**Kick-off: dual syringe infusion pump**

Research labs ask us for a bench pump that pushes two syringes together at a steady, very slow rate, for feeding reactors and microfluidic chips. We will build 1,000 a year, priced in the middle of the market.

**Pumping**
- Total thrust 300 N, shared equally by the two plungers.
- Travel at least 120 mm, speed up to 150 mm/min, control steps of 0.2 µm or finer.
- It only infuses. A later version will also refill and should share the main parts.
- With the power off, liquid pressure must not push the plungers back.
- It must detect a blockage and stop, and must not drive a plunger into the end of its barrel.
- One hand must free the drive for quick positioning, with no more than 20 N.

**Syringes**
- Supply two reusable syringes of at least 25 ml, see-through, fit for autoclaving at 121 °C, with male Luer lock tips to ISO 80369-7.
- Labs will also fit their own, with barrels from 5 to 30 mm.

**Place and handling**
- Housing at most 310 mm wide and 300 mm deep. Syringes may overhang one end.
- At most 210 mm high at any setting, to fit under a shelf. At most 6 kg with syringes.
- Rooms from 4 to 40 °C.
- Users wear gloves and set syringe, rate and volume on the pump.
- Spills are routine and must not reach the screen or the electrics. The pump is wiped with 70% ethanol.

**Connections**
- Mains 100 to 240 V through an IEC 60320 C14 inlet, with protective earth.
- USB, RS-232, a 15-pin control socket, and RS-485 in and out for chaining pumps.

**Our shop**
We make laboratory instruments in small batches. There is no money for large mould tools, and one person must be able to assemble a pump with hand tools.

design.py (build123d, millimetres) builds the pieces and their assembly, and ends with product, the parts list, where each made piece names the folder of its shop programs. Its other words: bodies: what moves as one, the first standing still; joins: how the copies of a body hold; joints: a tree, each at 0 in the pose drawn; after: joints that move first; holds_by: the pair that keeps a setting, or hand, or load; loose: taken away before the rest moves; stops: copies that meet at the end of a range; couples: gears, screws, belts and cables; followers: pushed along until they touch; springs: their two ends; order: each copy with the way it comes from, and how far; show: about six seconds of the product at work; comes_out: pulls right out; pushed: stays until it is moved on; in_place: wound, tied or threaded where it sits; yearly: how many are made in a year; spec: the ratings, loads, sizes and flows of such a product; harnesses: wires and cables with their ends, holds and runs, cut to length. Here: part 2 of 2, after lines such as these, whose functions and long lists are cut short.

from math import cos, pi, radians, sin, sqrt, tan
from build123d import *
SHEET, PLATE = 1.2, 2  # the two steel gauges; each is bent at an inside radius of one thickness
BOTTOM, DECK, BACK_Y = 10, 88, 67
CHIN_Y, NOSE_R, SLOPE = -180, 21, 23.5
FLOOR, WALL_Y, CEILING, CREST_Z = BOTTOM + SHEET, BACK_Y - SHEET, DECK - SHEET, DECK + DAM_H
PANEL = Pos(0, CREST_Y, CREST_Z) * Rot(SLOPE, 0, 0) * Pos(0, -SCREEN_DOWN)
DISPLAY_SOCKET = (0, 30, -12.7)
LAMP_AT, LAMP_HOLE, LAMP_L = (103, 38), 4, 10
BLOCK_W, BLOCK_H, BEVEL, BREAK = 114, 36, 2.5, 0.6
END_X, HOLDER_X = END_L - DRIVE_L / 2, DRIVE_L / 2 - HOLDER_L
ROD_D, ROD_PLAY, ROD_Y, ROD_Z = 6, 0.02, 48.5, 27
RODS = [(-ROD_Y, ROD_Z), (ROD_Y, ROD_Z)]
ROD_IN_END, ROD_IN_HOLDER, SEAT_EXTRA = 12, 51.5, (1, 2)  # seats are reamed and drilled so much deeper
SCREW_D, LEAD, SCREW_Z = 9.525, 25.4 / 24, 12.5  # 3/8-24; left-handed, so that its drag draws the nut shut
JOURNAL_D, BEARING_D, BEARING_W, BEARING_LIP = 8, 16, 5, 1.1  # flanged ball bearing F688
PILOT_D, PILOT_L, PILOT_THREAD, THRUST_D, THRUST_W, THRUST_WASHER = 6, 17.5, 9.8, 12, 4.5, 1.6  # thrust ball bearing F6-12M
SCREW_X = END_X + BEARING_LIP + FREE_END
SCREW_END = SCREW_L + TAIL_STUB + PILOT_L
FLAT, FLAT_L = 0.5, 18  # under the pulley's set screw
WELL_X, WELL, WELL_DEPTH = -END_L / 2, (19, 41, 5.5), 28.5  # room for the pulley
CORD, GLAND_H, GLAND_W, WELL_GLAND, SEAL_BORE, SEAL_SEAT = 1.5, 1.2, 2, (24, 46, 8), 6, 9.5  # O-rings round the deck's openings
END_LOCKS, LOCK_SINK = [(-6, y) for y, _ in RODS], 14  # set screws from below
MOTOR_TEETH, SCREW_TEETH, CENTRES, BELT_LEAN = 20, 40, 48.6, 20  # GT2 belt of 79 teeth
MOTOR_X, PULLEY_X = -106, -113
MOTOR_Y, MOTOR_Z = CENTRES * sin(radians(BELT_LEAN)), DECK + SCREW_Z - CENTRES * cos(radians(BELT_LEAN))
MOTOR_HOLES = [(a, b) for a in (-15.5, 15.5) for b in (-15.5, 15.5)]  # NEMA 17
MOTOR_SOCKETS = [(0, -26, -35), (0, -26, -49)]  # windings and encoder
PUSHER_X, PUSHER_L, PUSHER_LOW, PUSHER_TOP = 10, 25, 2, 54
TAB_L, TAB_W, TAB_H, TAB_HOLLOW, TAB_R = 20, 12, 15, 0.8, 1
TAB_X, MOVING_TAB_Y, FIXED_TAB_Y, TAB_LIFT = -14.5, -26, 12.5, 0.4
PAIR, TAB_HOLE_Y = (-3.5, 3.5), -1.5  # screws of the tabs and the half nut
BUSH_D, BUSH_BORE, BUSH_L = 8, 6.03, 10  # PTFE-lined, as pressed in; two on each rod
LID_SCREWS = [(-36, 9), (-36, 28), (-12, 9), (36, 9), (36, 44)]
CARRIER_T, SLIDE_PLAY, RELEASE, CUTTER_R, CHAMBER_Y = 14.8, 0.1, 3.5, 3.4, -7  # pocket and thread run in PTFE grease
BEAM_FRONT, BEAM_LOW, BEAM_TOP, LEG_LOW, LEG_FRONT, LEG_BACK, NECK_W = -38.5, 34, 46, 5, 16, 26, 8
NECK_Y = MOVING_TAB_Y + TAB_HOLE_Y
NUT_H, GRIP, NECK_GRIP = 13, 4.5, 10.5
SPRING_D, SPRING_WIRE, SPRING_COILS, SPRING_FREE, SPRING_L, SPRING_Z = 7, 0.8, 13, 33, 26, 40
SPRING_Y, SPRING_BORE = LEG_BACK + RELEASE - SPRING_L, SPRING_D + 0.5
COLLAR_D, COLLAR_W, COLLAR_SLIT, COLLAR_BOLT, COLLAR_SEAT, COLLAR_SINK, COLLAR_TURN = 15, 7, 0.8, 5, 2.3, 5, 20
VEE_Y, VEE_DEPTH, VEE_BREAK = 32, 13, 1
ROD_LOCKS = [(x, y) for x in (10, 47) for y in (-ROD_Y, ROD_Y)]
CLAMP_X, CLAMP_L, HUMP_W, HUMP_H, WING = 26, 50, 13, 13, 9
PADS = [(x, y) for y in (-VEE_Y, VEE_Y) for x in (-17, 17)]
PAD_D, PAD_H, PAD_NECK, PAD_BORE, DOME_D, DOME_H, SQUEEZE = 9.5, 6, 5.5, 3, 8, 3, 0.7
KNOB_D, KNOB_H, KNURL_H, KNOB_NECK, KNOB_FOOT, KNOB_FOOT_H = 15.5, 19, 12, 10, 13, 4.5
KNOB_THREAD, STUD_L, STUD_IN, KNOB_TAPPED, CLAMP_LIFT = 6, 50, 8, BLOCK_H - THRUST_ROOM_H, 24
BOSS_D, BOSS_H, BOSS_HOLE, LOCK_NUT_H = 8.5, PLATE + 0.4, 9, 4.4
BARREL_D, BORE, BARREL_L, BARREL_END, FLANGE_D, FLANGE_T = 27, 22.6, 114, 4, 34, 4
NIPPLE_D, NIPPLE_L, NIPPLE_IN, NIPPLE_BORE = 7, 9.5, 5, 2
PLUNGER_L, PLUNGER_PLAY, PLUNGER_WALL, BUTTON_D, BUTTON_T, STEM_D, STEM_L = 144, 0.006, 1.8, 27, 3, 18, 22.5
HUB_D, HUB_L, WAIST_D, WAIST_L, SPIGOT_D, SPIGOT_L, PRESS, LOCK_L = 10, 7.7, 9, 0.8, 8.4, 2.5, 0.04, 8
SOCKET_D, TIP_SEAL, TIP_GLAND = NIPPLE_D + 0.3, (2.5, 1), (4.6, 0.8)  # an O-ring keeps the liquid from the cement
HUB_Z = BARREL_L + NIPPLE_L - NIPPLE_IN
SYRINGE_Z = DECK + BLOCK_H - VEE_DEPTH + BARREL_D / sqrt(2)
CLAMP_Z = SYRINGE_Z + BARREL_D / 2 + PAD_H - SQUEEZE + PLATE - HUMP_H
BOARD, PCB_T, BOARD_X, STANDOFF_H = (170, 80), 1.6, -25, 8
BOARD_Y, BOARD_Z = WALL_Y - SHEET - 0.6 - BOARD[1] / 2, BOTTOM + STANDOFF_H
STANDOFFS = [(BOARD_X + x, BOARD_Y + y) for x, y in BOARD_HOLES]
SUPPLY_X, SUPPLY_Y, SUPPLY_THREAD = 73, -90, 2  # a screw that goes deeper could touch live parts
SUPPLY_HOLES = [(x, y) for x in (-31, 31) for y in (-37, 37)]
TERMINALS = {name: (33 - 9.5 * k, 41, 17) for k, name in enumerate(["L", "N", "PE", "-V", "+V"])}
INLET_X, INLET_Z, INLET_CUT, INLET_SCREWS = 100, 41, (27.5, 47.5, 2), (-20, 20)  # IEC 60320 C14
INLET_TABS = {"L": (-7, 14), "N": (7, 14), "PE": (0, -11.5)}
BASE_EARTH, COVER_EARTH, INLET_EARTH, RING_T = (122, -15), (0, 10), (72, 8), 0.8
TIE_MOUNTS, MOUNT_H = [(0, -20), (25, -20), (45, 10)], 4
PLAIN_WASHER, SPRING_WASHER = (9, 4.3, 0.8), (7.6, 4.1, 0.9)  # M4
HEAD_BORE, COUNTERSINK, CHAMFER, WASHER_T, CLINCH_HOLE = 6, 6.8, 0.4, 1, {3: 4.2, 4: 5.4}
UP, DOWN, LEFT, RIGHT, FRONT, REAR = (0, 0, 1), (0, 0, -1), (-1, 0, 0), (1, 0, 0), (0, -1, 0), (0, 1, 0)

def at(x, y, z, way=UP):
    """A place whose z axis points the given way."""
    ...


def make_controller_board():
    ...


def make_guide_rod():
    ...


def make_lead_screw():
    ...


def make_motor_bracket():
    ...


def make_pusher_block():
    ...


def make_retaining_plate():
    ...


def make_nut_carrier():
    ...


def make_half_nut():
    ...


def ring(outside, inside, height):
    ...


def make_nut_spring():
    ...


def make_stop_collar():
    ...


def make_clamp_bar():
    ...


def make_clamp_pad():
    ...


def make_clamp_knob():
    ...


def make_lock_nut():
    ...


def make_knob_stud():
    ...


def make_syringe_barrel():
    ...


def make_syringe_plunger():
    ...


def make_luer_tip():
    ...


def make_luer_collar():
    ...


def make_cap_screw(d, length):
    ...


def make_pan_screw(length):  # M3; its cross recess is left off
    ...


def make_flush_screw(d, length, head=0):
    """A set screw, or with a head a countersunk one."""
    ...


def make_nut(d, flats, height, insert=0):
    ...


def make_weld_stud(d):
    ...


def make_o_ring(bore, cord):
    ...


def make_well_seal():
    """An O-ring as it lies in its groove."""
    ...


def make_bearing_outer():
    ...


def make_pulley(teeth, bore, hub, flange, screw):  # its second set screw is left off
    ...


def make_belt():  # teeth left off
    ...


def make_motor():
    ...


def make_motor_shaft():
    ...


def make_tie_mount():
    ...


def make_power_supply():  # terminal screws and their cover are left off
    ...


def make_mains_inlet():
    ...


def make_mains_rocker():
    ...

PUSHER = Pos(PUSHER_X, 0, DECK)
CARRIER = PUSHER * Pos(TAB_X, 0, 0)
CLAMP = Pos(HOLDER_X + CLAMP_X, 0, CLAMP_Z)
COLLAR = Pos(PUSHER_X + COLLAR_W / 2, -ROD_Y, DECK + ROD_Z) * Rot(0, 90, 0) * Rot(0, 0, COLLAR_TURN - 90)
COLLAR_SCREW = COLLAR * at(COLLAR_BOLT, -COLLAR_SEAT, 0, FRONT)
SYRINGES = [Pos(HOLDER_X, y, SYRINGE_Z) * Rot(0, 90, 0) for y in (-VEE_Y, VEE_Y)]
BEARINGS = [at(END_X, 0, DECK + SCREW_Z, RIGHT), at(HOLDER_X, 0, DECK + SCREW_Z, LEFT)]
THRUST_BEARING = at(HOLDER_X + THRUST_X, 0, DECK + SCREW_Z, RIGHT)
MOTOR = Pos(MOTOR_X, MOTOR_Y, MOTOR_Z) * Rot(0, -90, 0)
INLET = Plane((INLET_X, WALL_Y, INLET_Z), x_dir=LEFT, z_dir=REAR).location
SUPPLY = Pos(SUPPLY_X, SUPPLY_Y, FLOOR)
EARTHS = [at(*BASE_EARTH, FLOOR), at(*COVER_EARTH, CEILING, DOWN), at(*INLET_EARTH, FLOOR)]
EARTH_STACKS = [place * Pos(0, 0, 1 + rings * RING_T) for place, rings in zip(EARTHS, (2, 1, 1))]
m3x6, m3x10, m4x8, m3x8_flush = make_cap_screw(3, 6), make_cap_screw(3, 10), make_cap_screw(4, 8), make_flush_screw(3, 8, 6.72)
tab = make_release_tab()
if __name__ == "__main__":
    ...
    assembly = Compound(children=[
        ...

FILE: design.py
        Pos(END_X + WELL_X, 0, DECK + GLAND_H / 2) * make_well_seal(),  # Well seal-1
        *[at(END_X - ROD_IN_END, y, DECK + z, RIGHT) * make_guide_rod() for y, z in RODS],  # Guide rod
        *[Pos(HOLDER_X + x, y, DECK + ROD_Z + (ROD_D - ROD_PLAY) / 2 + 5) * make_flush_screw(4, 5) for x, y in ROD_LOCKS],  # Set screw
        *[at(END_X + x, y, DECK + ROD_Z - (ROD_D - ROD_PLAY) / 2 - 5, DOWN) * make_flush_screw(4, 5) for x, y in END_LOCKS],  # End set screw
        Pos(SCREW_X, 0, DECK + SCREW_Z) * Rot(0, 90, 0) * make_lead_screw(),  # Lead screw-1
        *[place * make_bearing_outer() for place in BEARINGS],  # Bearing outer ring
        *[place * Pos(0, 0, BEARING_LIP - BEARING_W) * ring(10.6, JOURNAL_D, BEARING_W) for place in BEARINGS],  # Bearing inner ring
        THRUST_BEARING * ring(THRUST_D, PILOT_D + 0.2, THRUST_W - 1.3),  # Thrust race-1
        THRUST_BEARING * Pos(0, 0, THRUST_W - 1.3) * ring(THRUST_D - 0.2, PILOT_D, 1.3),  # Thrust ring-1
        THRUST_BEARING * Pos(0, 0, THRUST_W) * ring(THRUST_D, PILOT_D + 0.4, THRUST_WASHER),  # Thrust washer-1
        THRUST_BEARING * Pos(0, 0, THRUST_W + THRUST_WASHER) * make_nut(PILOT_D, 10, 5.2, 1.8),  # Thrust nut-1
        Pos(PULLEY_X, 0, DECK + SCREW_Z) * Rot(0, -90, 0) * make_pulley(SCREW_TEETH, JOURNAL_D, 18, 28, 4),  # Screw pulley-1
        at(PULLEY_X - 3.5, 0, DECK + SCREW_Z - JOURNAL_D / 2 + FLAT - 5, DOWN) * make_flush_screw(4, 5),  # Set screw-5
        Pos(MOTOR_X, 0, MOTOR_Z) * Rot(0, 0, -90) * make_motor_bracket(),  # Motor bracket-1
        MOTOR * make_motor(),  # Stepper motor-1
        MOTOR * make_motor_shaft(),  # Motor shaft-1
        *[MOTOR * Pos(a, b, PLATE) * m3x6 for a, b in MOTOR_HOLES],  # Motor screw
        MOTOR * Pos(0, 0, MOTOR_X - PULLEY_X) * make_pulley(MOTOR_TEETH, 5, 16, 16, 3),  # Motor pulley-1
        at(PULLEY_X - 3.5, MOTOR_Y, MOTOR_Z - 2.5 + FLAT - 5, DOWN) * make_flush_screw(3, 5),  # Motor set screw-1
        Pos(PULLEY_X - 11.5, MOTOR_Y, MOTOR_Z) * Rot(BELT_LEAN, 0, 0) * make_belt(),  # Timing belt-1
        PUSHER * make_pusher_block(),  # Pusher block-1
        *[PUSHER * at(x, y, z, LEFT) * ring(BUSH_D, BUSH_BORE, BUSH_L) for x in (0, BUSH_L - PUSHER_L) for y, z in RODS],  # Slide bush
        PUSHER * Pos(-PUSHER_L, 0) * make_retaining_plate(),  # Retaining plate-1
        *[PUSHER * at(0.04 - PUSHER_L, y, z, LEFT) * m3x8_flush for y, z in LID_SCREWS],  # Plate screw
        CARRIER * make_nut_carrier(),  # Nut carrier-1
        CARRIER * Pos(0, 0, SCREW_Z) * make_half_nut(),  # Half nut-1
        *[CARRIER * at(x, LEG_FRONT + GRIP, SCREW_Z, REAR) * m3x10 for x in PAIR],  # Carrier screw
        CARRIER * at(0, SPRING_Y, SPRING_Z, REAR) * make_nut_spring(),  # Nut spring-1
        CARRIER * Pos(0, MOVING_TAB_Y, PUSHER_TOP + TAB_LIFT) * tab,  # Release tab-1
        CARRIER * Pos(0, FIXED_TAB_Y, PUSHER_TOP) * Rot(0, 0, 180) * tab,  # Release tab-2
        *[CARRIER * at(x, NECK_Y, PUSHER_TOP + TAB_LIFT - NECK_GRIP, DOWN) * make_cap_screw(3, 16) for x in PAIR],  # Neck screw
        *[CARRIER * at(x, FIXED_TAB_Y - TAB_HOLE_Y, PUSHER_TOP - GRIP, DOWN) * m3x10 for x in PAIR],  # Tab screw
        COLLAR * make_stop_collar(),  # Stop collar-1
        COLLAR_SCREW * make_cap_screw(2.5, 6),  # Collar screw-1
        CLAMP * make_clamp_bar(),  # Clamp bar-1
        *[CLAMP * Pos(x, y, HUMP_H - PLATE) * make_clamp_pad() for x, y in PADS],  # Clamp pad
        CLAMP * make_clamp_knob(),  # Clamp knob-1
        CLAMP * Pos(0, 0, STUD_IN) * make_knob_stud(),  # Knob stud-1
        CLAMP * at(0, 0, -BOSS_H, DOWN) * make_lock_nut(),  # Lock nut-1
        *[place * make_syringe_barrel() for place in SYRINGES],  # Syringe barrel
        *[place * Pos(0, 0, PUSHER_X - HOLDER_X) * make_syringe_plunger() for place in SYRINGES],  # Syringe plunger
        *[place * Pos(0, 0, HUB_Z) * make_luer_tip() for place in SYRINGES],  # Luer tip
        *[place * Pos(0, 0, HUB_Z + NIPPLE_IN + TIP_GLAND[1] / 2) * make_o_ring(*TIP_SEAL) for place in SYRINGES],  # Tip seal
        *[place * Pos(0, 0, HUB_Z + HUB_L) * make_luer_collar() for place in SYRINGES],  # Luer collar
        Pos(BOARD_X, BOARD_Y, BOARD_Z) * make_controller_board(),  # Controller board-1
        *[Pos(x, y, BOTTOM) * ring(CLINCH_HOLE[3], 3, STANDOFF_H) for x, y in STANDOFFS],  # Standoff
        *[Pos(x, y, BOARD_Z + PCB_T) * m3x6 for x, y in STANDOFFS],  # Board screw
        SUPPLY * make_power_supply(),  # Power supply-1
        *[SUPPLY * at(x, y, -SHEET, DOWN) * ring(9, 3.2, WASHER_T) for x, y in SUPPLY_HOLES],  # Supply washer
        *[SUPPLY * at(x, y, -SHEET - WASHER_T, DOWN) * make_pan_screw(4) for x, y in SUPPLY_HOLES],  # Supply screw
        INLET * make_mains_inlet(),  # Mains inlet-1
        INLET * Pos(0, 14, 2) * Rot(0, -9, 0) * make_mains_rocker(),  # Mains rocker-1
        *[INLET * Pos(x, 0, 3) * m3x8_flush for x in INLET_SCREWS],  # Inlet screw
        *[place * make_weld_stud(4) for place in EARTHS],  # Earth stud
        *[place * ring(*SPRING_WASHER) for place in EARTH_STACKS],  # Earth washer
        *[place * Pos(0, 0, SPRING_WASHER[2]) * make_nut(4, 7, 3.2, 1.8) for place in EARTH_STACKS],  # Earth nut
        *[Pos(x, y, CEILING) * Rot(0, 180, 0) * make_tie_mount() for x, y in TIE_MOUNTS],  # Tie mount
    ])


def copies(name, *numbers):
    """Copies 1 to n of a piece, or those listed."""
    return [f"{name}-{k}" for k in (range(1, numbers[0] + 1) if len(numbers) == 1 else numbers)]


def put(what, way, travel=20):
    return {"put": [what] if isinstance(what, str) else what, "from": way, "travel": travel}


def point(place, x=0, y=0, z=0):
    return tuple((place * Pos(x, y, z)).position)


def thread(d, pitch, start, end, male=False):
    return {"male": male, "d": d, "pitch": pitch, "from": start, "to": end}


def board_plug(number):
    return {"board": "Controller board-1", "ref": f"J{number}"}


def socket(on, by, where, out, row):
    return {"on": on, "by": by, "at": where, "out": out, "row": row}


def inlet_tab(name):
    return socket("Mains inlet-1", "spade 4.8", point(INLET, *INLET_TABS[name], -25), FRONT, UP)


def supply_screw(name):
    return socket("Power supply-1", "ring M3", point(SUPPLY, *TERMINALS[name]), REAR, UP)


def earth_ring(stud, layer, way):
    return socket(f"Earth stud-{stud}", "ring M4", point(EARTHS[stud - 1], z=1 + layer * RING_T), way, (UP, DOWN, UP)[stud - 1])


def lead(name, after, start, end, way, wires, mount=0, along=FRONT):
    """A harness from end a to end b, tied to one of the mounts if it is long."""
    holds = {"tie": {"tie": f"Tie mount-{mount}", "at": (*TIE_MOUNTS[mount - 1], CEILING - MOUNT_H - 1.3), "along": along}} if mount else {}
    run = {"via": ["a", *way, "b"], **({"cover": "twisted"} if len(wires) > 1 else {})}
    return {"name": name, "after": after, "ends": {"a": start, "b": end}, "holds": holds, "runs": [run], "wires": wires}


def straight(size, amps, *wires, pins=range(1, 6)):
    """Each wire's net and colour, from pin 1 of end a onward."""
    return [[wire.split()[0], f"a.{k + 1}", f"b.{pins[k]}", f"{size} {wire.split()[1]}", amps] for k, wire in enumerate(wires) if wire]


def act(name, joint, grip, where, by, curve, hold="Cover-1"):
    return {"act": name, "joint": joint, "from": curve[0][0], "to": curve[-1][0], "grip": grip, "at": where, "hold": hold, "by": by,
            "curve": curve, "source": "worked"}


SILVER, FROSTED = "#c4c7ca paint", "#dadddd frosted"
MADE = {
    "Cover": ("steel DC01", SILVER), "Left side": ("steel DC01", SILVER), "Right side": ("steel DC01", SILVER),
    "Foot lug": ("steel DC01", SILVER), "Base": ("steel DC01", "zinc steel"), "Motor bracket": ("steel DC01", "zinc steel"),
    "Screen film": ("PET", "clear"), "Bezel": ("PC", "black plastic"), "Display gasket": ("foam", "black rubber"),
    "End block": ("aluminium 6061-T6", "black anodised"), "Holder block": ("aluminium 6061-T6", "black anodised"),
    "Pusher block": ("aluminium 6061-T6", "black anodised"), "Retaining plate": ("aluminium 6061-T6", "black anodised"),
    "Guide rod": ("stainless steel 420", "ground steel"), "Lead screw": ("stainless steel 303", "stainless steel"),
    "Deck rail": ("aluminium 6061-T6", "aluminium"), "Nut carrier": ("free-cutting steel 11SMnPb30", "nickel"),
    "Half nut": ("phosphor bronze", "bronze"), "Nut spring": ("spring steel", "zinc steel"),
    "Release tab": ("aluminium 6061-T6", "aluminium"), "Stop collar": ("stainless steel 303", "stainless steel"),
    "Clamp bar": ("structural steel S355", "#26272a paint"), "Clamp pad": ("rubber EPDM", "black rubber"),
    "Clamp knob": ("stainless steel 303", "stainless steel"), "Lock nut": ("stainless steel 303", "stainless steel"),
    "Controller board": ("FR4", "green"),
    "Syringe barrel": ("borosilicate glass 3.3", "frosted glass"), "Syringe plunger": ("borosilicate glass 3.3", FROSTED),
    "Luer tip": ("stainless steel 316", "polished stainless steel"), "Luer collar": ("stainless steel 316", "polished stainless steel"),
}
MORE = {
    "Collar screw": {"finish": "stainless steel"}, "Knob stud": {"finish": "stainless steel"},  # A4-80
    "Thrust washer": {"finish": "stainless steel"}, "Thrust nut": {"finish": "stainless steel"},
    "Deck seal": {"material": "rubber EPDM"}, "Tip seal": {"material": "rubber EPDM"},
    "Lead screw": {"threads": [thread(PILOT_D, 1, (0, 0, SCREW_END), (0, 0, SCREW_END - PILOT_THREAD), True)]},
    "Clamp knob": {"threads": [thread(KNOB_THREAD, 1, (0, 0, -BOSS_H), (0, 0, STUD_IN))]},
    "Lock nut": {"threads": [thread(KNOB_THREAD, 1, (0, 0, 0), (0, 0, LOCK_NUT_H))]},
    "Holder block": {"threads": [thread(KNOB_THREAD, 1, (CLAMP_X, 0, BLOCK_H), (CLAMP_X, 0, BLOCK_H - KNOB_TAPPED))]},
}
STANDARD = {
    "Lug nut": "CLINCH M4", "Foot nut": "CLINCH M4", "Wall nut": "CLINCH M3", "Standoff": "STANDOFF M3x8",
    "Display nut": "ISO10511 M3", "Earth nut": "ISO10511 M4", "Thrust nut": "ISO7040 M6",
    "Base washer": "ISO7089 M4", "Bracket washer": "ISO7089 M4", "Thrust washer": "ISO7089 M6",
    "Lip screw": "ISO4762 M3x6", "Motor screw": "ISO4762 M3x6", "Board screw": "ISO4762 M3x6", "Carrier screw": "ISO4762 M3x10",
    "Tab screw": "ISO4762 M3x10", "Neck screw": "ISO4762 M3x16", "Foot screw": "ISO4762 M4x8", "Base screw": "ISO4762 M4x8",
    "Deck screw": "ISO4762 M4x12", "Bracket screw": "ISO4762 M4x16", "Supply screw": "ISO7045 M3x4", "Collar screw": "ISO4762 M2.5x6",
    "Plate screw": "ISO10642 M3x8", "Inlet screw": "ISO10642 M3x8", "Set screw": "ISO4026 M4x5", "End set screw": "ISO4026 M4x5",
    "Motor set screw": "ISO4026 M3x5", "Knob stud": f"ROD M6x{STUD_L}", "Deck seal": "ORING 6x1.5", "Tip seal": "ORING 2.5x1",
}
STEPPER = "NEMA stepper motor 17, 42 x 40, D shaft 5, 0.42 N m, 1.7 A, with open-collector optical encoder"
ENTRY = "IEC appliance inlet C14 with two-pole rocker switch 5 N and slow fuse 0.5 A, pre-wired, screwed"
FOOT, BEARING = "rubber foot 20 x 10, screw hole M4, 9 kg", "flanged ball bearing F688-ZZ, 8 x 16 x 5"
THRUST_BALLS = "thrust ball bearing F6-12M, 6 x 12 x 4.5"  # balls and cage are drawn with the fixed race
UNITS = {
    "Foot": {"bought": FOOT, "material": "rubber", "finish": "#9aa3a3 rubber", "grams": 2.8},
    "Foot washer": {"bought": FOOT, "material": "zinc steel", "finish": "zinc steel", "grams": 0.6},
    "Bearing outer ring": {"bought": BEARING, "material": "stainless steel 440C", "finish": "stainless steel", "grams": 3},
    "Bearing inner ring": {"bought": BEARING, "material": "stainless steel 440C", "finish": "stainless steel", "grams": 1.4},
    "Thrust race": {"bought": THRUST_BALLS, "material": "stainless steel 440C", "finish": "stainless steel", "grams": 1.5},
    "Thrust ring": {"bought": THRUST_BALLS, "material": "stainless steel 440C", "finish": "stainless steel", "grams": 0.7},
    "Slide bush": {"bought": "wrapped composite bush 6 x 8 x 10", "material": "mild steel strip with sintered bronze and PTFE lining",
                   "finish": "tin-plated steel", "grams": 1.65},
    "Well seal": {"bought": "O-ring 38 x 1.5, EPDM, 50 Shore A", "material": "rubber EPDM", "finish": "black rubber", "grams": 0.3},
    "Earth washer": {"bought": "spring lock washer M4, DIN 127 B, 4.1 x 7.6 x 0.9", "material": "zinc steel", "finish": "zinc steel", "grams": 0.2},
    "Supply washer": {"bought": "thick washer DIN 7349 M3, 9 x 1, zinc steel", "material": "mild steel", "finish": "zinc steel", "grams": 0.4},
    "Stepper motor": {"bought": STEPPER, "material": "die-cast aluminium", "finish": "black paint", "grams": 300,
                      "threads": [thread(3, 0.5, (a, b, 0), (a, b, -4.5)) for a, b in MOTOR_HOLES]},
    "Motor shaft": {"bought": STEPPER, "material": "stainless steel 303", "finish": "ground steel", "grams": 4},
    "Screw pulley": {"bought": "timing pulley GT2, 40 teeth, 6 mm belt, bore 8", "material": "aluminium 6061", "finish": "aluminium",
                     "grams": 15, "threads": [thread(4, 0.7, (-4, 0, 3.5), (-9, 0, 3.5))]},
    "Motor pulley": {"bought": "timing pulley GT2, 20 teeth, 6 mm belt, bore 5", "material": "aluminium 6061", "finish": "aluminium",
                     "grams": 6, "threads": [thread(3, 0.5, (-2.5, 0, 3.5), (-8, 0, 3.5))]},
    "Timing belt": {"bought": "timing belt round-tooth 2 mm, 6 wide, endless, 158 long, 79 teeth", "material": "rubber",
                    "finish": "black rubber", "grams": 1.2, "flexible": True},
    "Display": {"bought": "TFT display module 4.3 inch with resistive touch panel, 3.3 V serial port, 5 V 1.3 W", "material": "glass",
                "finish": "#e8f0f6 plastic", "grams": 110},
    "Display stud": {"bought": "weld stud M3 x 10, ISO 13918 PT, steel 4.8, copper plated", "material": "mild steel S235",
                     "finish": "copper plated steel", "grams": 0.5, "threads": [thread(3, 0.5, (0, 0, 2), (0, 0, 10), True)]},
    "Earth stud": {"bought": "weld stud M4 x 10, ISO 13918 PT, steel 4.8, copper plated", "material": "mild steel S235",
                   "finish": "copper plated steel", "grams": 1, "threads": [thread(4, 0.7, (0, 0, 1.5), (0, 0, 10), True)]},
    "Display spacer": {"bought": "round spacer M3 x 2, bore 3.2, outside 6, nylon", "material": "PA6", "finish": "white plastic", "grams": 0.1},
    "Tie mount": {"bought": "self-adhesive cable tie mount 13 x 13", "material": "PA6", "finish": "white plastic", "grams": 0.3},
    "Run LED": {"bought": "snap-in panel LED, blue, 3 V 10 mA, hole 4, with leads", "material": "PC", "finish": "#1450e6 plastic", "grams": 1},
    "Power supply": {"bought": "enclosed power supply 100-240 V AC to 24 V 50 W, 2.2 A, 99 x 82 x 30", "material": "aluminium",
                     "finish": "aluminium", "grams": 230, "threads": [thread(3, 0.5, (x, y, 0), (x, y, SUPPLY_THREAD)) for x, y in SUPPLY_HOLES]},
    "Mains inlet": {"bought": ENTRY, "material": "PA6", "finish": "black plastic", "grams": 28},
    "Mains rocker": {"bought": ENTRY, "material": "PC", "finish": "black plastic", "grams": 1.5},
}

OUT = (0, -sin(radians(SLOPE)), cos(radians(SLOPE)))  # square to the front panel
IN = tuple(-v for v in OUT)
KEY_WAY = tuple(Plane(COLLAR_SCREW).z_dir)
RETRACTED = END_X + BEARING_LIP + PUSHER_L - PUSHER_X
ADVANCED = HOLDER_X - COLLAR_W - PUSHER_X
DOSE = HOLDER_X + BARREL_L - BARREL_END - PUSHER_X - PLUNGER_L  # the plungers' way to the barrels' floors
OPEN, MOTOR_TURN = 360 * CLAMP_LIFT, 360 / LEAD * SCREW_TEETH / MOTOR_TEETH  # degrees: of the knob for loading, of the motor a millimetre
CLAMP_DROP = DECK + BLOCK_H + LOCK_NUT_H + BOSS_H - CLAMP_Z
CLAMP_OFF = DECK + BLOCK_H + STUD_L - STUD_IN + 1 - CLAMP_Z
BACK = {"motor": RETRACTED * MOTOR_TURN, "pusher": RETRACTED}
THREAD_LOCKED = [("Knob stud-1", "Clamp knob-1"), ("Set screw-5", "Screw pulley-1"), ("Motor set screw-1", "Motor pulley-1"),
                 *[(screw, "Stepper motor-1") for screw in copies("Motor screw", 4)], *zip(copies("Foot screw", 4), copies("Foot nut", 4)),
                 *[(screw, "Power supply-1") for screw in copies("Supply screw", 4)]]
SEATS = list(enumerate((-VEE_Y, VEE_Y), 1))
THRUST, SYRINGE_LIFT = 334, 80
KNOB_GRIP, TAB_GRIP = point(CLAMP, z=KNOB_H - KNURL_H / 2), point(CARRIER, 0, MOVING_TAB_Y - TAB_W / 2, PUSHER_TOP + TAB_H / 2)
CLAMP_DRAG = [["Knob stud-1", "Holder block-1"], ["Clamp knob-1", "Clamp bar-1"], "friction on the thread's flanks",
              *[[f"Clamp pad-{k}", f"Syringe barrel-{(k + 1) // 2}"] for k in (1, 2, 3, 4)]]
ON_BASE, IN_COVER = "Inlet screw-2", "Bezel-1"  # the steps after which each half of the housing is wired
SERVICE_LOOP = 240  # leads between the halves let the base lie behind the upturned cover
EARTH_WIRE = straight("0.75 mm2", 0, "PE green-yellow")

product = {
    "name": "Dual syringe infusion pump",
    "yearly": 1000,
    "pieces": {**{name: {"folder": name.lower().replace(" ", "_"), "material": material, "finish": finish, **MORE.get(name, {})}
                  for name, (material, finish) in MADE.items()},
               **{name: {"bought": size, **MORE.get(name, {})} for name, size in STANDARD.items()}, **UNITS},
    "bodies": {
        "frame": ["Cover-1"],
        "rotor": ["Motor shaft-1", "Motor pulley-1", "Motor set screw-1"],
        "screw": ["Lead screw-1", "Screw pulley-1", "Set screw-5", "Thrust ring-1", "Thrust washer-1", "Thrust nut-1",
                  *copies("Bearing inner ring", 2)],
        "pusher": ["Pusher block-1", "Retaining plate-1", "Release tab-2", "Nut spring-1", *copies("Slide bush", 4),
                   *copies("Plate screw", 5), *copies("Tab screw", 2)],
        "carrier": ["Nut carrier-1", "Half nut-1", "Release tab-1", *copies("Carrier screw", 2), *copies("Neck screw", 2)],
        "collar": ["Stop collar-1"], "collar screw": ["Collar screw-1"],
        "knob": ["Clamp knob-1", "Knob stud-1", "Lock nut-1"], "clamp": ["Clamp bar-1", *copies("Clamp pad", 4)],
        "rocker": ["Mains rocker-1"],
        **{f"syringe {k}": [f"Syringe barrel-{k}", f"Luer tip-{k}", f"Tip seal-{k}", f"Luer collar-{k}"] for k in (1, 2)},
        **{f"plunger {k}": [f"Syringe plunger-{k}"] for k in (1, 2)},
    },
    "joins": [
        ["Left side-1", "Cover-1", "weld"], ["Right side-1", "Cover-1", "weld"],  # TIG, dressed
        *[[f"Foot lug-{k}", "Left side-1" if k < 3 else "Right side-1", "weld"] for k in (1, 2, 3, 4)],  # spot welds
        *[[stud, "Cover-1", "weld"] for stud in [*copies("Display stud", 4), "Earth stud-2"]],
        *[[stud, "Base-1", "weld"] for stud in copies("Earth stud", 1, 3)],
        *[[f"Lug nut-{k}", f"Foot lug-{k}", "press"] for k in (1, 2, 3, 4)],
        *[[part, "Base-1", "press"] for part in copies("Foot nut", 4) + copies("Wall nut", 4) + copies("Standoff", 6)],
        ["Screen film-1", "Cover-1", "glue"], ["Bezel-1", "Screen film-1", "glue"], ["Display gasket-1", "Cover-1", "glue"],  # self-adhesive
        ["Run LED-1", "Cover-1", "snap"],  # also bedded in silicone against spills
        *[[mount, "Cover-1", "glue"] for mount in copies("Tie mount", 3)],
        ["Bearing outer ring-1", "End block-1", "press"], ["Bearing outer ring-2", "Holder block-1", "press"],
        *[[bush, "Pusher block-1", "press"] for bush in copies("Slide bush", 4)],
        *[[pad, "Clamp bar-1", "snap"] for pad in copies("Clamp pad", 4)],
        *[[screw, seat, "glue"] for screw, seat in THREAD_LOCKED],
        *[[f"Luer tip-{k}", f"Syringe barrel-{k}", "glue"] for k in (1, 2)],  # epoxy behind the O-ring, cured at autoclave heat
        *[[f"Luer collar-{k}", f"Luer tip-{k}", how] for k in (1, 2) for how in ("press", "weld")],  # laser weld
    ],
    "joints": [
        # with the nut open the motor turns without end
        {"name": "motor", "type": "hinge", "on": "frame", "moves": "rotor", "at": point(MOTOR), "axis": RIGHT,
         "range": [RETRACTED * MOTOR_TURN, ADVANCED * MOTOR_TURN], "after": {"collar": ADVANCED}},
        {"name": "screw", "type": "hinge", "on": "frame", "moves": "screw", "at": point(BEARINGS[0]), "axis": RIGHT},
        {"name": "pusher", "type": "slide", "on": "frame", "moves": "pusher", "at": point(PUSHER, TAB_X, -ROD_Y, ROD_Z), "axis": RIGHT,
         "range": [RETRACTED, ADVANCED], "after": {"collar": ADVANCED}},
        {"name": "release", "type": "slide", "on": "pusher", "moves": "carrier", "at": point(CARRIER, z=SPRING_Z), "axis": REAR, "range": [0, RELEASE]},
        {"name": "collar", "type": "slide", "on": "frame", "moves": "collar", "at": point(COLLAR), "axis": RIGHT, "range": [RETRACTED, ADVANCED],
         "after": {"collar screw": 180, **BACK}, "holds_by": ["Stop collar-1", "Guide rod-1"]},
        {"name": "collar screw", "type": "screw", "on": "collar", "moves": "collar screw", "at": point(COLLAR_SCREW), "axis": KEY_WAY,
         "pitch": 0.45, "range": [0, 14 * 360], "comes_out": True},
        # off the barrels the bar swivels on its stud, and it is turned over for barrels under 21 mm
        {"name": "clamp", "type": "slide", "on": "frame", "moves": "clamp", "at": point(CLAMP), "axis": UP, "range": [CLAMP_DROP, CLAMP_OFF],
         "comes_out": True},
        # the knob's stud screws into the holder, whose thread keeps the setting; the bar hangs under the knob
        {"name": "knob", "type": "hinge", "on": "clamp", "moves": "knob", "at": point(CLAMP), "axis": UP, "range": [360 * CLAMP_DROP, 360 * CLAMP_OFF]},
        {"name": "power", "type": "hinge", "on": "frame", "moves": "rocker", "at": point(INLET, 0, 14, 2), "axis": UP, "range": [0, 18]},
        # a syringe lies loose only once the clamp is raised
        *[{"name": f"syringe {k}", "type": "slide", "on": "frame", "moves": f"syringe {k}", "at": (HOLDER_X, y, SYRINGE_Z),
           "axis": (0, y / VEE_Y, 1), "range": [0, SYRINGE_LIFT], "loose": True, "after": {"knob": OPEN, "clamp": CLAMP_LIFT}} for k, y in SEATS],
        *[{"name": f"plunger {k}", "type": "slide", "on": f"syringe {k}", "moves": f"plunger {k}", "at": (HOLDER_X, y, SYRINGE_Z),
           "axis": RIGHT, "range": [DOSE - BARREL_L - FLANGE_T, DOSE], "comes_out": True, "after": BACK} for k, y in SEATS],
    ],
    "stops": [
        {"joint": "pusher", "at": RETRACTED, "between": ["Retaining plate-1", "Bearing outer ring-1"]},
        {"joint": "pusher", "at": ADVANCED, "between": ["Pusher block-1", "Stop collar-1"]},
        {"joint": "collar", "at": RETRACTED, "between": ["Stop collar-1", "Pusher block-1"]},
        {"joint": "collar", "at": ADVANCED, "between": ["Stop collar-1", "Holder block-1"]},
        {"joint": "clamp", "at": CLAMP_DROP, "between": ["Lock nut-1", "Holder block-1"]},
        {"joint": "release", "at": 0, "between": ["Nut carrier-1", "Pusher block-1"]},
        {"joint": "release", "at": RELEASE, "between": ["Nut carrier-1", "Pusher block-1"]},
        *[{"joint": f"plunger {k}", "at": DOSE, "between": [f"Syringe plunger-{k}", f"Syringe barrel-{k}"]} for k in (1, 2)],
    ],
    "couples": [
        {"follows": "screw", "drive": "motor", "ratio": MOTOR_TEETH / SCREW_TEETH, "between": ["Screw pulley-1", "Motor pulley-1"], "belt": "Timing belt-1"},
        # while the tabs are pinched the pusher slides free of the screw
        {"follows": "pusher", "drive": "screw", "ratio": LEAD / 360, "between": ["Half nut-1", "Lead screw-1"]},
        {"follows": "clamp", "drive": "knob", "ratio": 1 / 360, "between": ["Holder block-1", "Knob stud-1"]},
    ],
    "followers": [{"joint": f"plunger {k}", "between": [f"Syringe plunger-{k}", "Pusher block-1"], "pushed": True} for k in (1, 2)],
    "springs": [{"copy": "Nut spring-1", "from": ["carrier", point(CARRIER, 0, SPRING_Y, SPRING_Z)],
                 "to": ["pusher", point(CARRIER, 0, SPRING_Y + SPRING_L, SPRING_Z)]}],
    "order": [
        {"put": ["Cover-1"]}, put(copies("Display stud", 4), IN), put("Earth stud-2", DOWN),
        put("Left side-1", LEFT), put("Right side-1", RIGHT),
        *[step for k in (1, 2, 3, 4) for step in (
            {"group": f"lug {k}", "steps": [{"put": [f"Foot lug-{k}"]}, put(f"Lug nut-{k}", UP)]}, put(f"@lug {k}", DOWN, 30))],
        {"group": "carrier", "steps": [
            {"put": ["Nut carrier-1"]}, put("Half nut-1", LEFT), put(copies("Carrier screw", 2), REAR),
            put("Release tab-1", UP), put(copies("Neck screw", 2), DOWN, 30), put("Nut spring-1", REAR, 30)]},
        {"group": "pusher", "steps": [
            {"put": ["Pusher block-1"]}, put(copies("Slide bush", 2), RIGHT), put(copies("Slide bush", 3, 4), LEFT),
            put("Release tab-2", UP), put(copies("Tab screw", 2), DOWN, 65),
            put("@carrier", LEFT, 30), put("Retaining plate-1", LEFT), put(copies("Plate screw", 5), LEFT)]},
        {"group": "drive", "steps": [
            {"put": ["End block-1"]}, put(["Bearing outer ring-1", "Bearing inner ring-1"], RIGHT), put("Screw pulley-1", DOWN, 35),
            {"put": ["Timing belt-1"], "in_place": "threaded"},  # it goes into the well looped round the pulley
            put("Lead screw-1", RIGHT, 35), put("Set screw-5", DOWN), put(copies("Guide rod", 2), RIGHT), put(copies("End set screw", 2), DOWN, 30),
            put("@pusher", RIGHT, 150),  # with the tabs pinched
            put("Stop collar-1", RIGHT, 125), put("Collar screw-1", KEY_WAY),
            {"group": "holder", "steps": [{"put": ["Holder block-1"]}, put(["Bearing outer ring-2", "Bearing inner ring-2"], LEFT)]},
            put("@holder", RIGHT, 60),
            *[{"put": parts, "path": [(travel, 0, 0), (0, 0, -25)]} for parts, travel in (
                (["Thrust race-1", "Thrust ring-1"], 16), (["Thrust washer-1"], 12), (["Thrust nut-1"], 10))],
            put(copies("Set screw", 4), UP), put(copies("Deck seal", 8), DOWN), put("Well seal-1", DOWN, 70)]},
        put("@drive", UP), put(copies("Deck rail", 2), DOWN, 90), put(copies("Deck screw", 6), DOWN, 90),
        {"group": "motor", "steps": [
            {"put": ["Motor bracket-1"]}, put(["Stepper motor-1", "Motor shaft-1"], RIGHT, 30), put(copies("Motor screw", 4), LEFT),
            put("Motor pulley-1", LEFT), put("Motor set screw-1", DOWN)]},
        {"put": ["@motor"], "path": [(30, 0, 0), (0, 0, -80)]},  # hooked into the slack belt
        put(copies("Bracket washer", 2), DOWN, 90), put(copies("Bracket screw", 2), DOWN, 90),
        put("Display gasket-1", IN), put("Run LED-1", OUT), put(copies("Display spacer", 4), IN), put("Display-1", IN),
        put(copies("Display nut", 4), IN), put(copies("Tie mount", 3), DOWN), put("Screen film-1", OUT), put("Bezel-1", OUT),
        {"group": "base", "steps": [
            {"put": ["Base-1"]}, put(copies("Earth stud", 1, 3), UP), put(copies("Foot nut", 4), UP), put(copies("Wall nut", 4), FRONT),
            put(copies("Standoff", 6), DOWN), put("Controller board-1", FRONT), put(copies("Board screw", 6), UP), put("Power supply-1", UP),
            put(copies("Supply washer", 4), DOWN), put(copies("Supply screw", 4), DOWN),
            put(["Mains inlet-1", "Mains rocker-1"], REAR, 40), put(copies("Inlet screw", 2), REAR),
            put(copies("Earth washer", 1, 3), UP), put(copies("Earth nut", 1, 3), UP)]},
        # the base lies behind the upturned cover while the leads between them are connected
        put("Earth washer-2", DOWN), put("Earth nut-2", DOWN), put("@base", DOWN, 90),
        put(copies("Base washer", 4), DOWN), put(copies("Base screw", 4), DOWN), put(copies("Lip screw", 2), REAR),
        put(copies("Foot", 4) + copies("Foot washer", 4), DOWN), put(copies("Foot screw", 4), DOWN),
        *[step for k in (1, 2) for step in (
            {"group": f"syringe {k}", "steps": [{"put": [f"Luer tip-{k}"]}, put(f"Luer collar-{k}", RIGHT), put(f"Tip seal-{k}", LEFT),
                                                put(f"Syringe barrel-{k}", LEFT), put(f"Syringe plunger-{k}", LEFT, 100)]},
            put(f"@syringe {k}", UP, 50))],
        {"group": "clamp", "steps": [
            {"put": ["Clamp bar-1"]}, put(copies("Clamp pad", 4), DOWN),
            {"group": "knob", "steps": [{"put": ["Clamp knob-1"]}, put("Knob stud-1", DOWN)]}, put("@knob", UP, 55), put("Lock nut-1", DOWN, 55)]},
        put("@clamp", UP, 40),  # screwed in by its knob
    ],
    "harnesses": [
        lead("Live", ON_BASE, inlet_tab("L"), supply_screw("L"), [80], straight("0.75 mm2", 0.5, "L brown")),
        lead("Neutral", ON_BASE, inlet_tab("N"), supply_screw("N"), [80], straight("0.75 mm2", 0.5, "N blue")),
        lead("Earth", ON_BASE, inlet_tab("PE"), earth_ring(3, 0, RIGHT), [50], EARTH_WIRE),
        lead("Supply bond", ON_BASE, earth_ring(1, 0, FRONT), supply_screw("PE"), [62], EARTH_WIRE),
        lead("Cover bond", ON_BASE, earth_ring(1, 1, LEFT), earth_ring(2, 0, RIGHT), [SERVICE_LOOP, "tie", 40], EARTH_WIRE, mount=3, along=LEFT),
        {"name": "24 V", "after": ON_BASE, "ends": {"plug": board_plug(1), "plus": supply_screw("+V"), "minus": supply_screw("-V")},
         "runs": [["plug", 60, "plus"], ["plug", 70, "minus"]],
         "wires": [["24V_IN", "plug.1", "plus.1", "AWG20 red", 1.5], ["GND", "plug.2", "minus.1", "AWG20 black", 1.5]]},
        lead("Windings", IN_COVER, board_plug(2), socket("Stepper motor-1", "JST PH 6", point(MOTOR, *MOTOR_SOCKETS[0]), FRONT, UP), [SERVICE_LOOP],
             straight("AWG24", 1.35, "A2 green", "A1 black", "B1 red", "B2 blue", pins=(1, 3, 4, 6))),
        lead("Encoder", IN_COVER, board_plug(3), socket("Stepper motor-1", "JST PH 5", point(MOTOR, *MOTOR_SOCKETS[1]), FRONT, UP), [SERVICE_LOOP],
             straight("AWG26", 0.03, "GND brown", None, "ENC_A blue", "+5V orange", "ENC_B yellow")),
        lead("Screen", IN_COVER, board_plug(4), socket("Display-1", "JST PH 4", point(PANEL, *DISPLAY_SOCKET), IN, RIGHT), [SERVICE_LOOP, "tie", 100],
             straight("AWG26", 0.3, "+5V red", "LCD_TX yellow", "LCD_RX blue", "GND black"), mount=1),
        lead("Lamp", IN_COVER, board_plug(5), socket("Run LED-1", "lead", point(PANEL, *LAMP_AT, -LAMP_L), IN, RIGHT), [SERVICE_LOOP, "tie", 130],
             straight("AWG26", 0.01, "LAMP_A red", "LAMP_K black"), mount=2),
    ],
    "spec": {
        "size": [None, 254, None], "grams": 4900, "volts": 230, "watts": 50, "range_c": [4, 40],
        "work": [{"drive": "motor", "by": "motor", "out": "pusher", "travel": 121, "newtons": THRUST, "rated": 420}],
        "loads": [{"joint": "pusher", "newtons": THRUST}],
        "mates": [["Luer tip-1", "luer male lock"], ["Motor bracket-1", "NEMA 17"]],
        "wetted": [copy for name in ("Syringe barrel", "Syringe plunger", "Luer tip", "Tip seal") for copy in copies(name, 2)],
        "meets": ["water", "ethanol", "autoclave"],
        "flows": [{"of": "water", "bar": 4, "in": point(place, z=BARREL_L - 10), "out": point(place, z=HUB_Z + HUB_L + LOCK_L), "bore": 1.5}
                  for place in SYRINGES],

        "acts": [
            act("switch on", "power", "Mains rocker-1", point(INLET, 7, 14, 5.5), ["Mains inlet-1"], [(0, 1), (7, 5), (11, 0.5), (18, 5)]),
            act("syringe plunger", "plunger 1", "Syringe plunger-1", (PUSHER_X, -VEE_Y, SYRINGE_Z), ["liquid film", "back pressure"],
                [(0, 1.5), (1, 1), (DOSE - 1, 1), (DOSE, 5)], hold="Syringe barrel-1"),
            act("loosen clamp", "knob", "Clamp knob-1", KNOB_GRIP, CLAMP_DRAG, [(0, 190), (360 * SQUEEZE, 0.5), (360, 0.5)]),
            act("raise clamp", "knob", "Clamp knob-1", KNOB_GRIP, CLAMP_DRAG[:1], [(360, 0.5), (OPEN, 0.5)]),
            act("pinch tabs", "release", "Release tab-1", TAB_GRIP, ["Nut spring-1", ["Nut carrier-1", "Pusher block-1"], "grease"],
                [(0, 10.5), (RELEASE, 16)], hold="Release tab-2"),
            act("slide pusher", "pusher", "Release tab-2", point(CARRIER, 0, FIXED_TAB_Y, PUSHER_TOP + TAB_H / 2),
                [[f"Slide bush-{k}", f"Guide rod-{2 - k % 2}"] for k in (1, 2, 3, 4)], [(0, 0.45), (-2, 0.3), (RETRACTED, 0.3)]),
            act("lift syringe", "syringe 1", "Syringe barrel-1", point(SYRINGES[0], z=90), [], [(0, 0.8), (SYRINGE_LIFT, 0.8)]),
            act("tighten clamp", "knob", "Clamp knob-1", KNOB_GRIP, CLAMP_DRAG, [(360, 0.5), (360 * SQUEEZE, 0.5), (0, 250)]),
            act("loosen collar with hex key", "collar screw", "Collar screw-1", point(COLLAR_SCREW, z=2.5),
                [["Collar screw-1", "Stop collar-1"]], [(0, 750), (60, 20), (180, 5)]),
            act("slide collar", "collar", "Stop collar-1", point(PUSHER, COLLAR_W / 2, -ROD_Y - COLLAR_D / 2, ROD_Z),
                [["Stop collar-1", "Guide rod-1"]], [(0, 0.2), (DOSE - 1, 0.2)]),
            {"act": "luer lock", "mate": "luer female lock", "from": 0, "to": 270, "grip": "Luer collar-1", "hold": "Syringe barrel-1",
             "at": point(SYRINGES[0], z=HUB_Z + HUB_L + LOCK_L), "by": ["taper"], "curve": [(0, 5), (220, 15), (270, 100)], "source": "worked"},
            {"act": "key press", "mate": "finger", "from": 0, "to": 0.3, "grip": "Screen film-1", "hold": "Cover-1", "at": point(PANEL, 35, -20),
             "by": ["stretch of the cover film", "resistive touch film"], "curve": [(0, 0), (0.1, 0.1), (0.3, 1.5)], "source": "worked"},
        ],
    },
    "show": [
        {"move": {"release": RELEASE}, "seconds": 0.4}, {"move": {"release": 0}, "seconds": 0.4},
        {"move": {"collar screw": 180}, "seconds": 0.3}, {"move": {"collar": DOSE - 1}, "seconds": 0.7},
        {"move": {"collar screw": 0}, "seconds": 0.3}, {"move": {"power": 18}, "seconds": 0.2}, {"light": True, "seconds": 0.3},
        {"move": {"motor": (DOSE - 1) * MOTOR_TURN}, "seconds": 4, "steady": True},
    ],
}
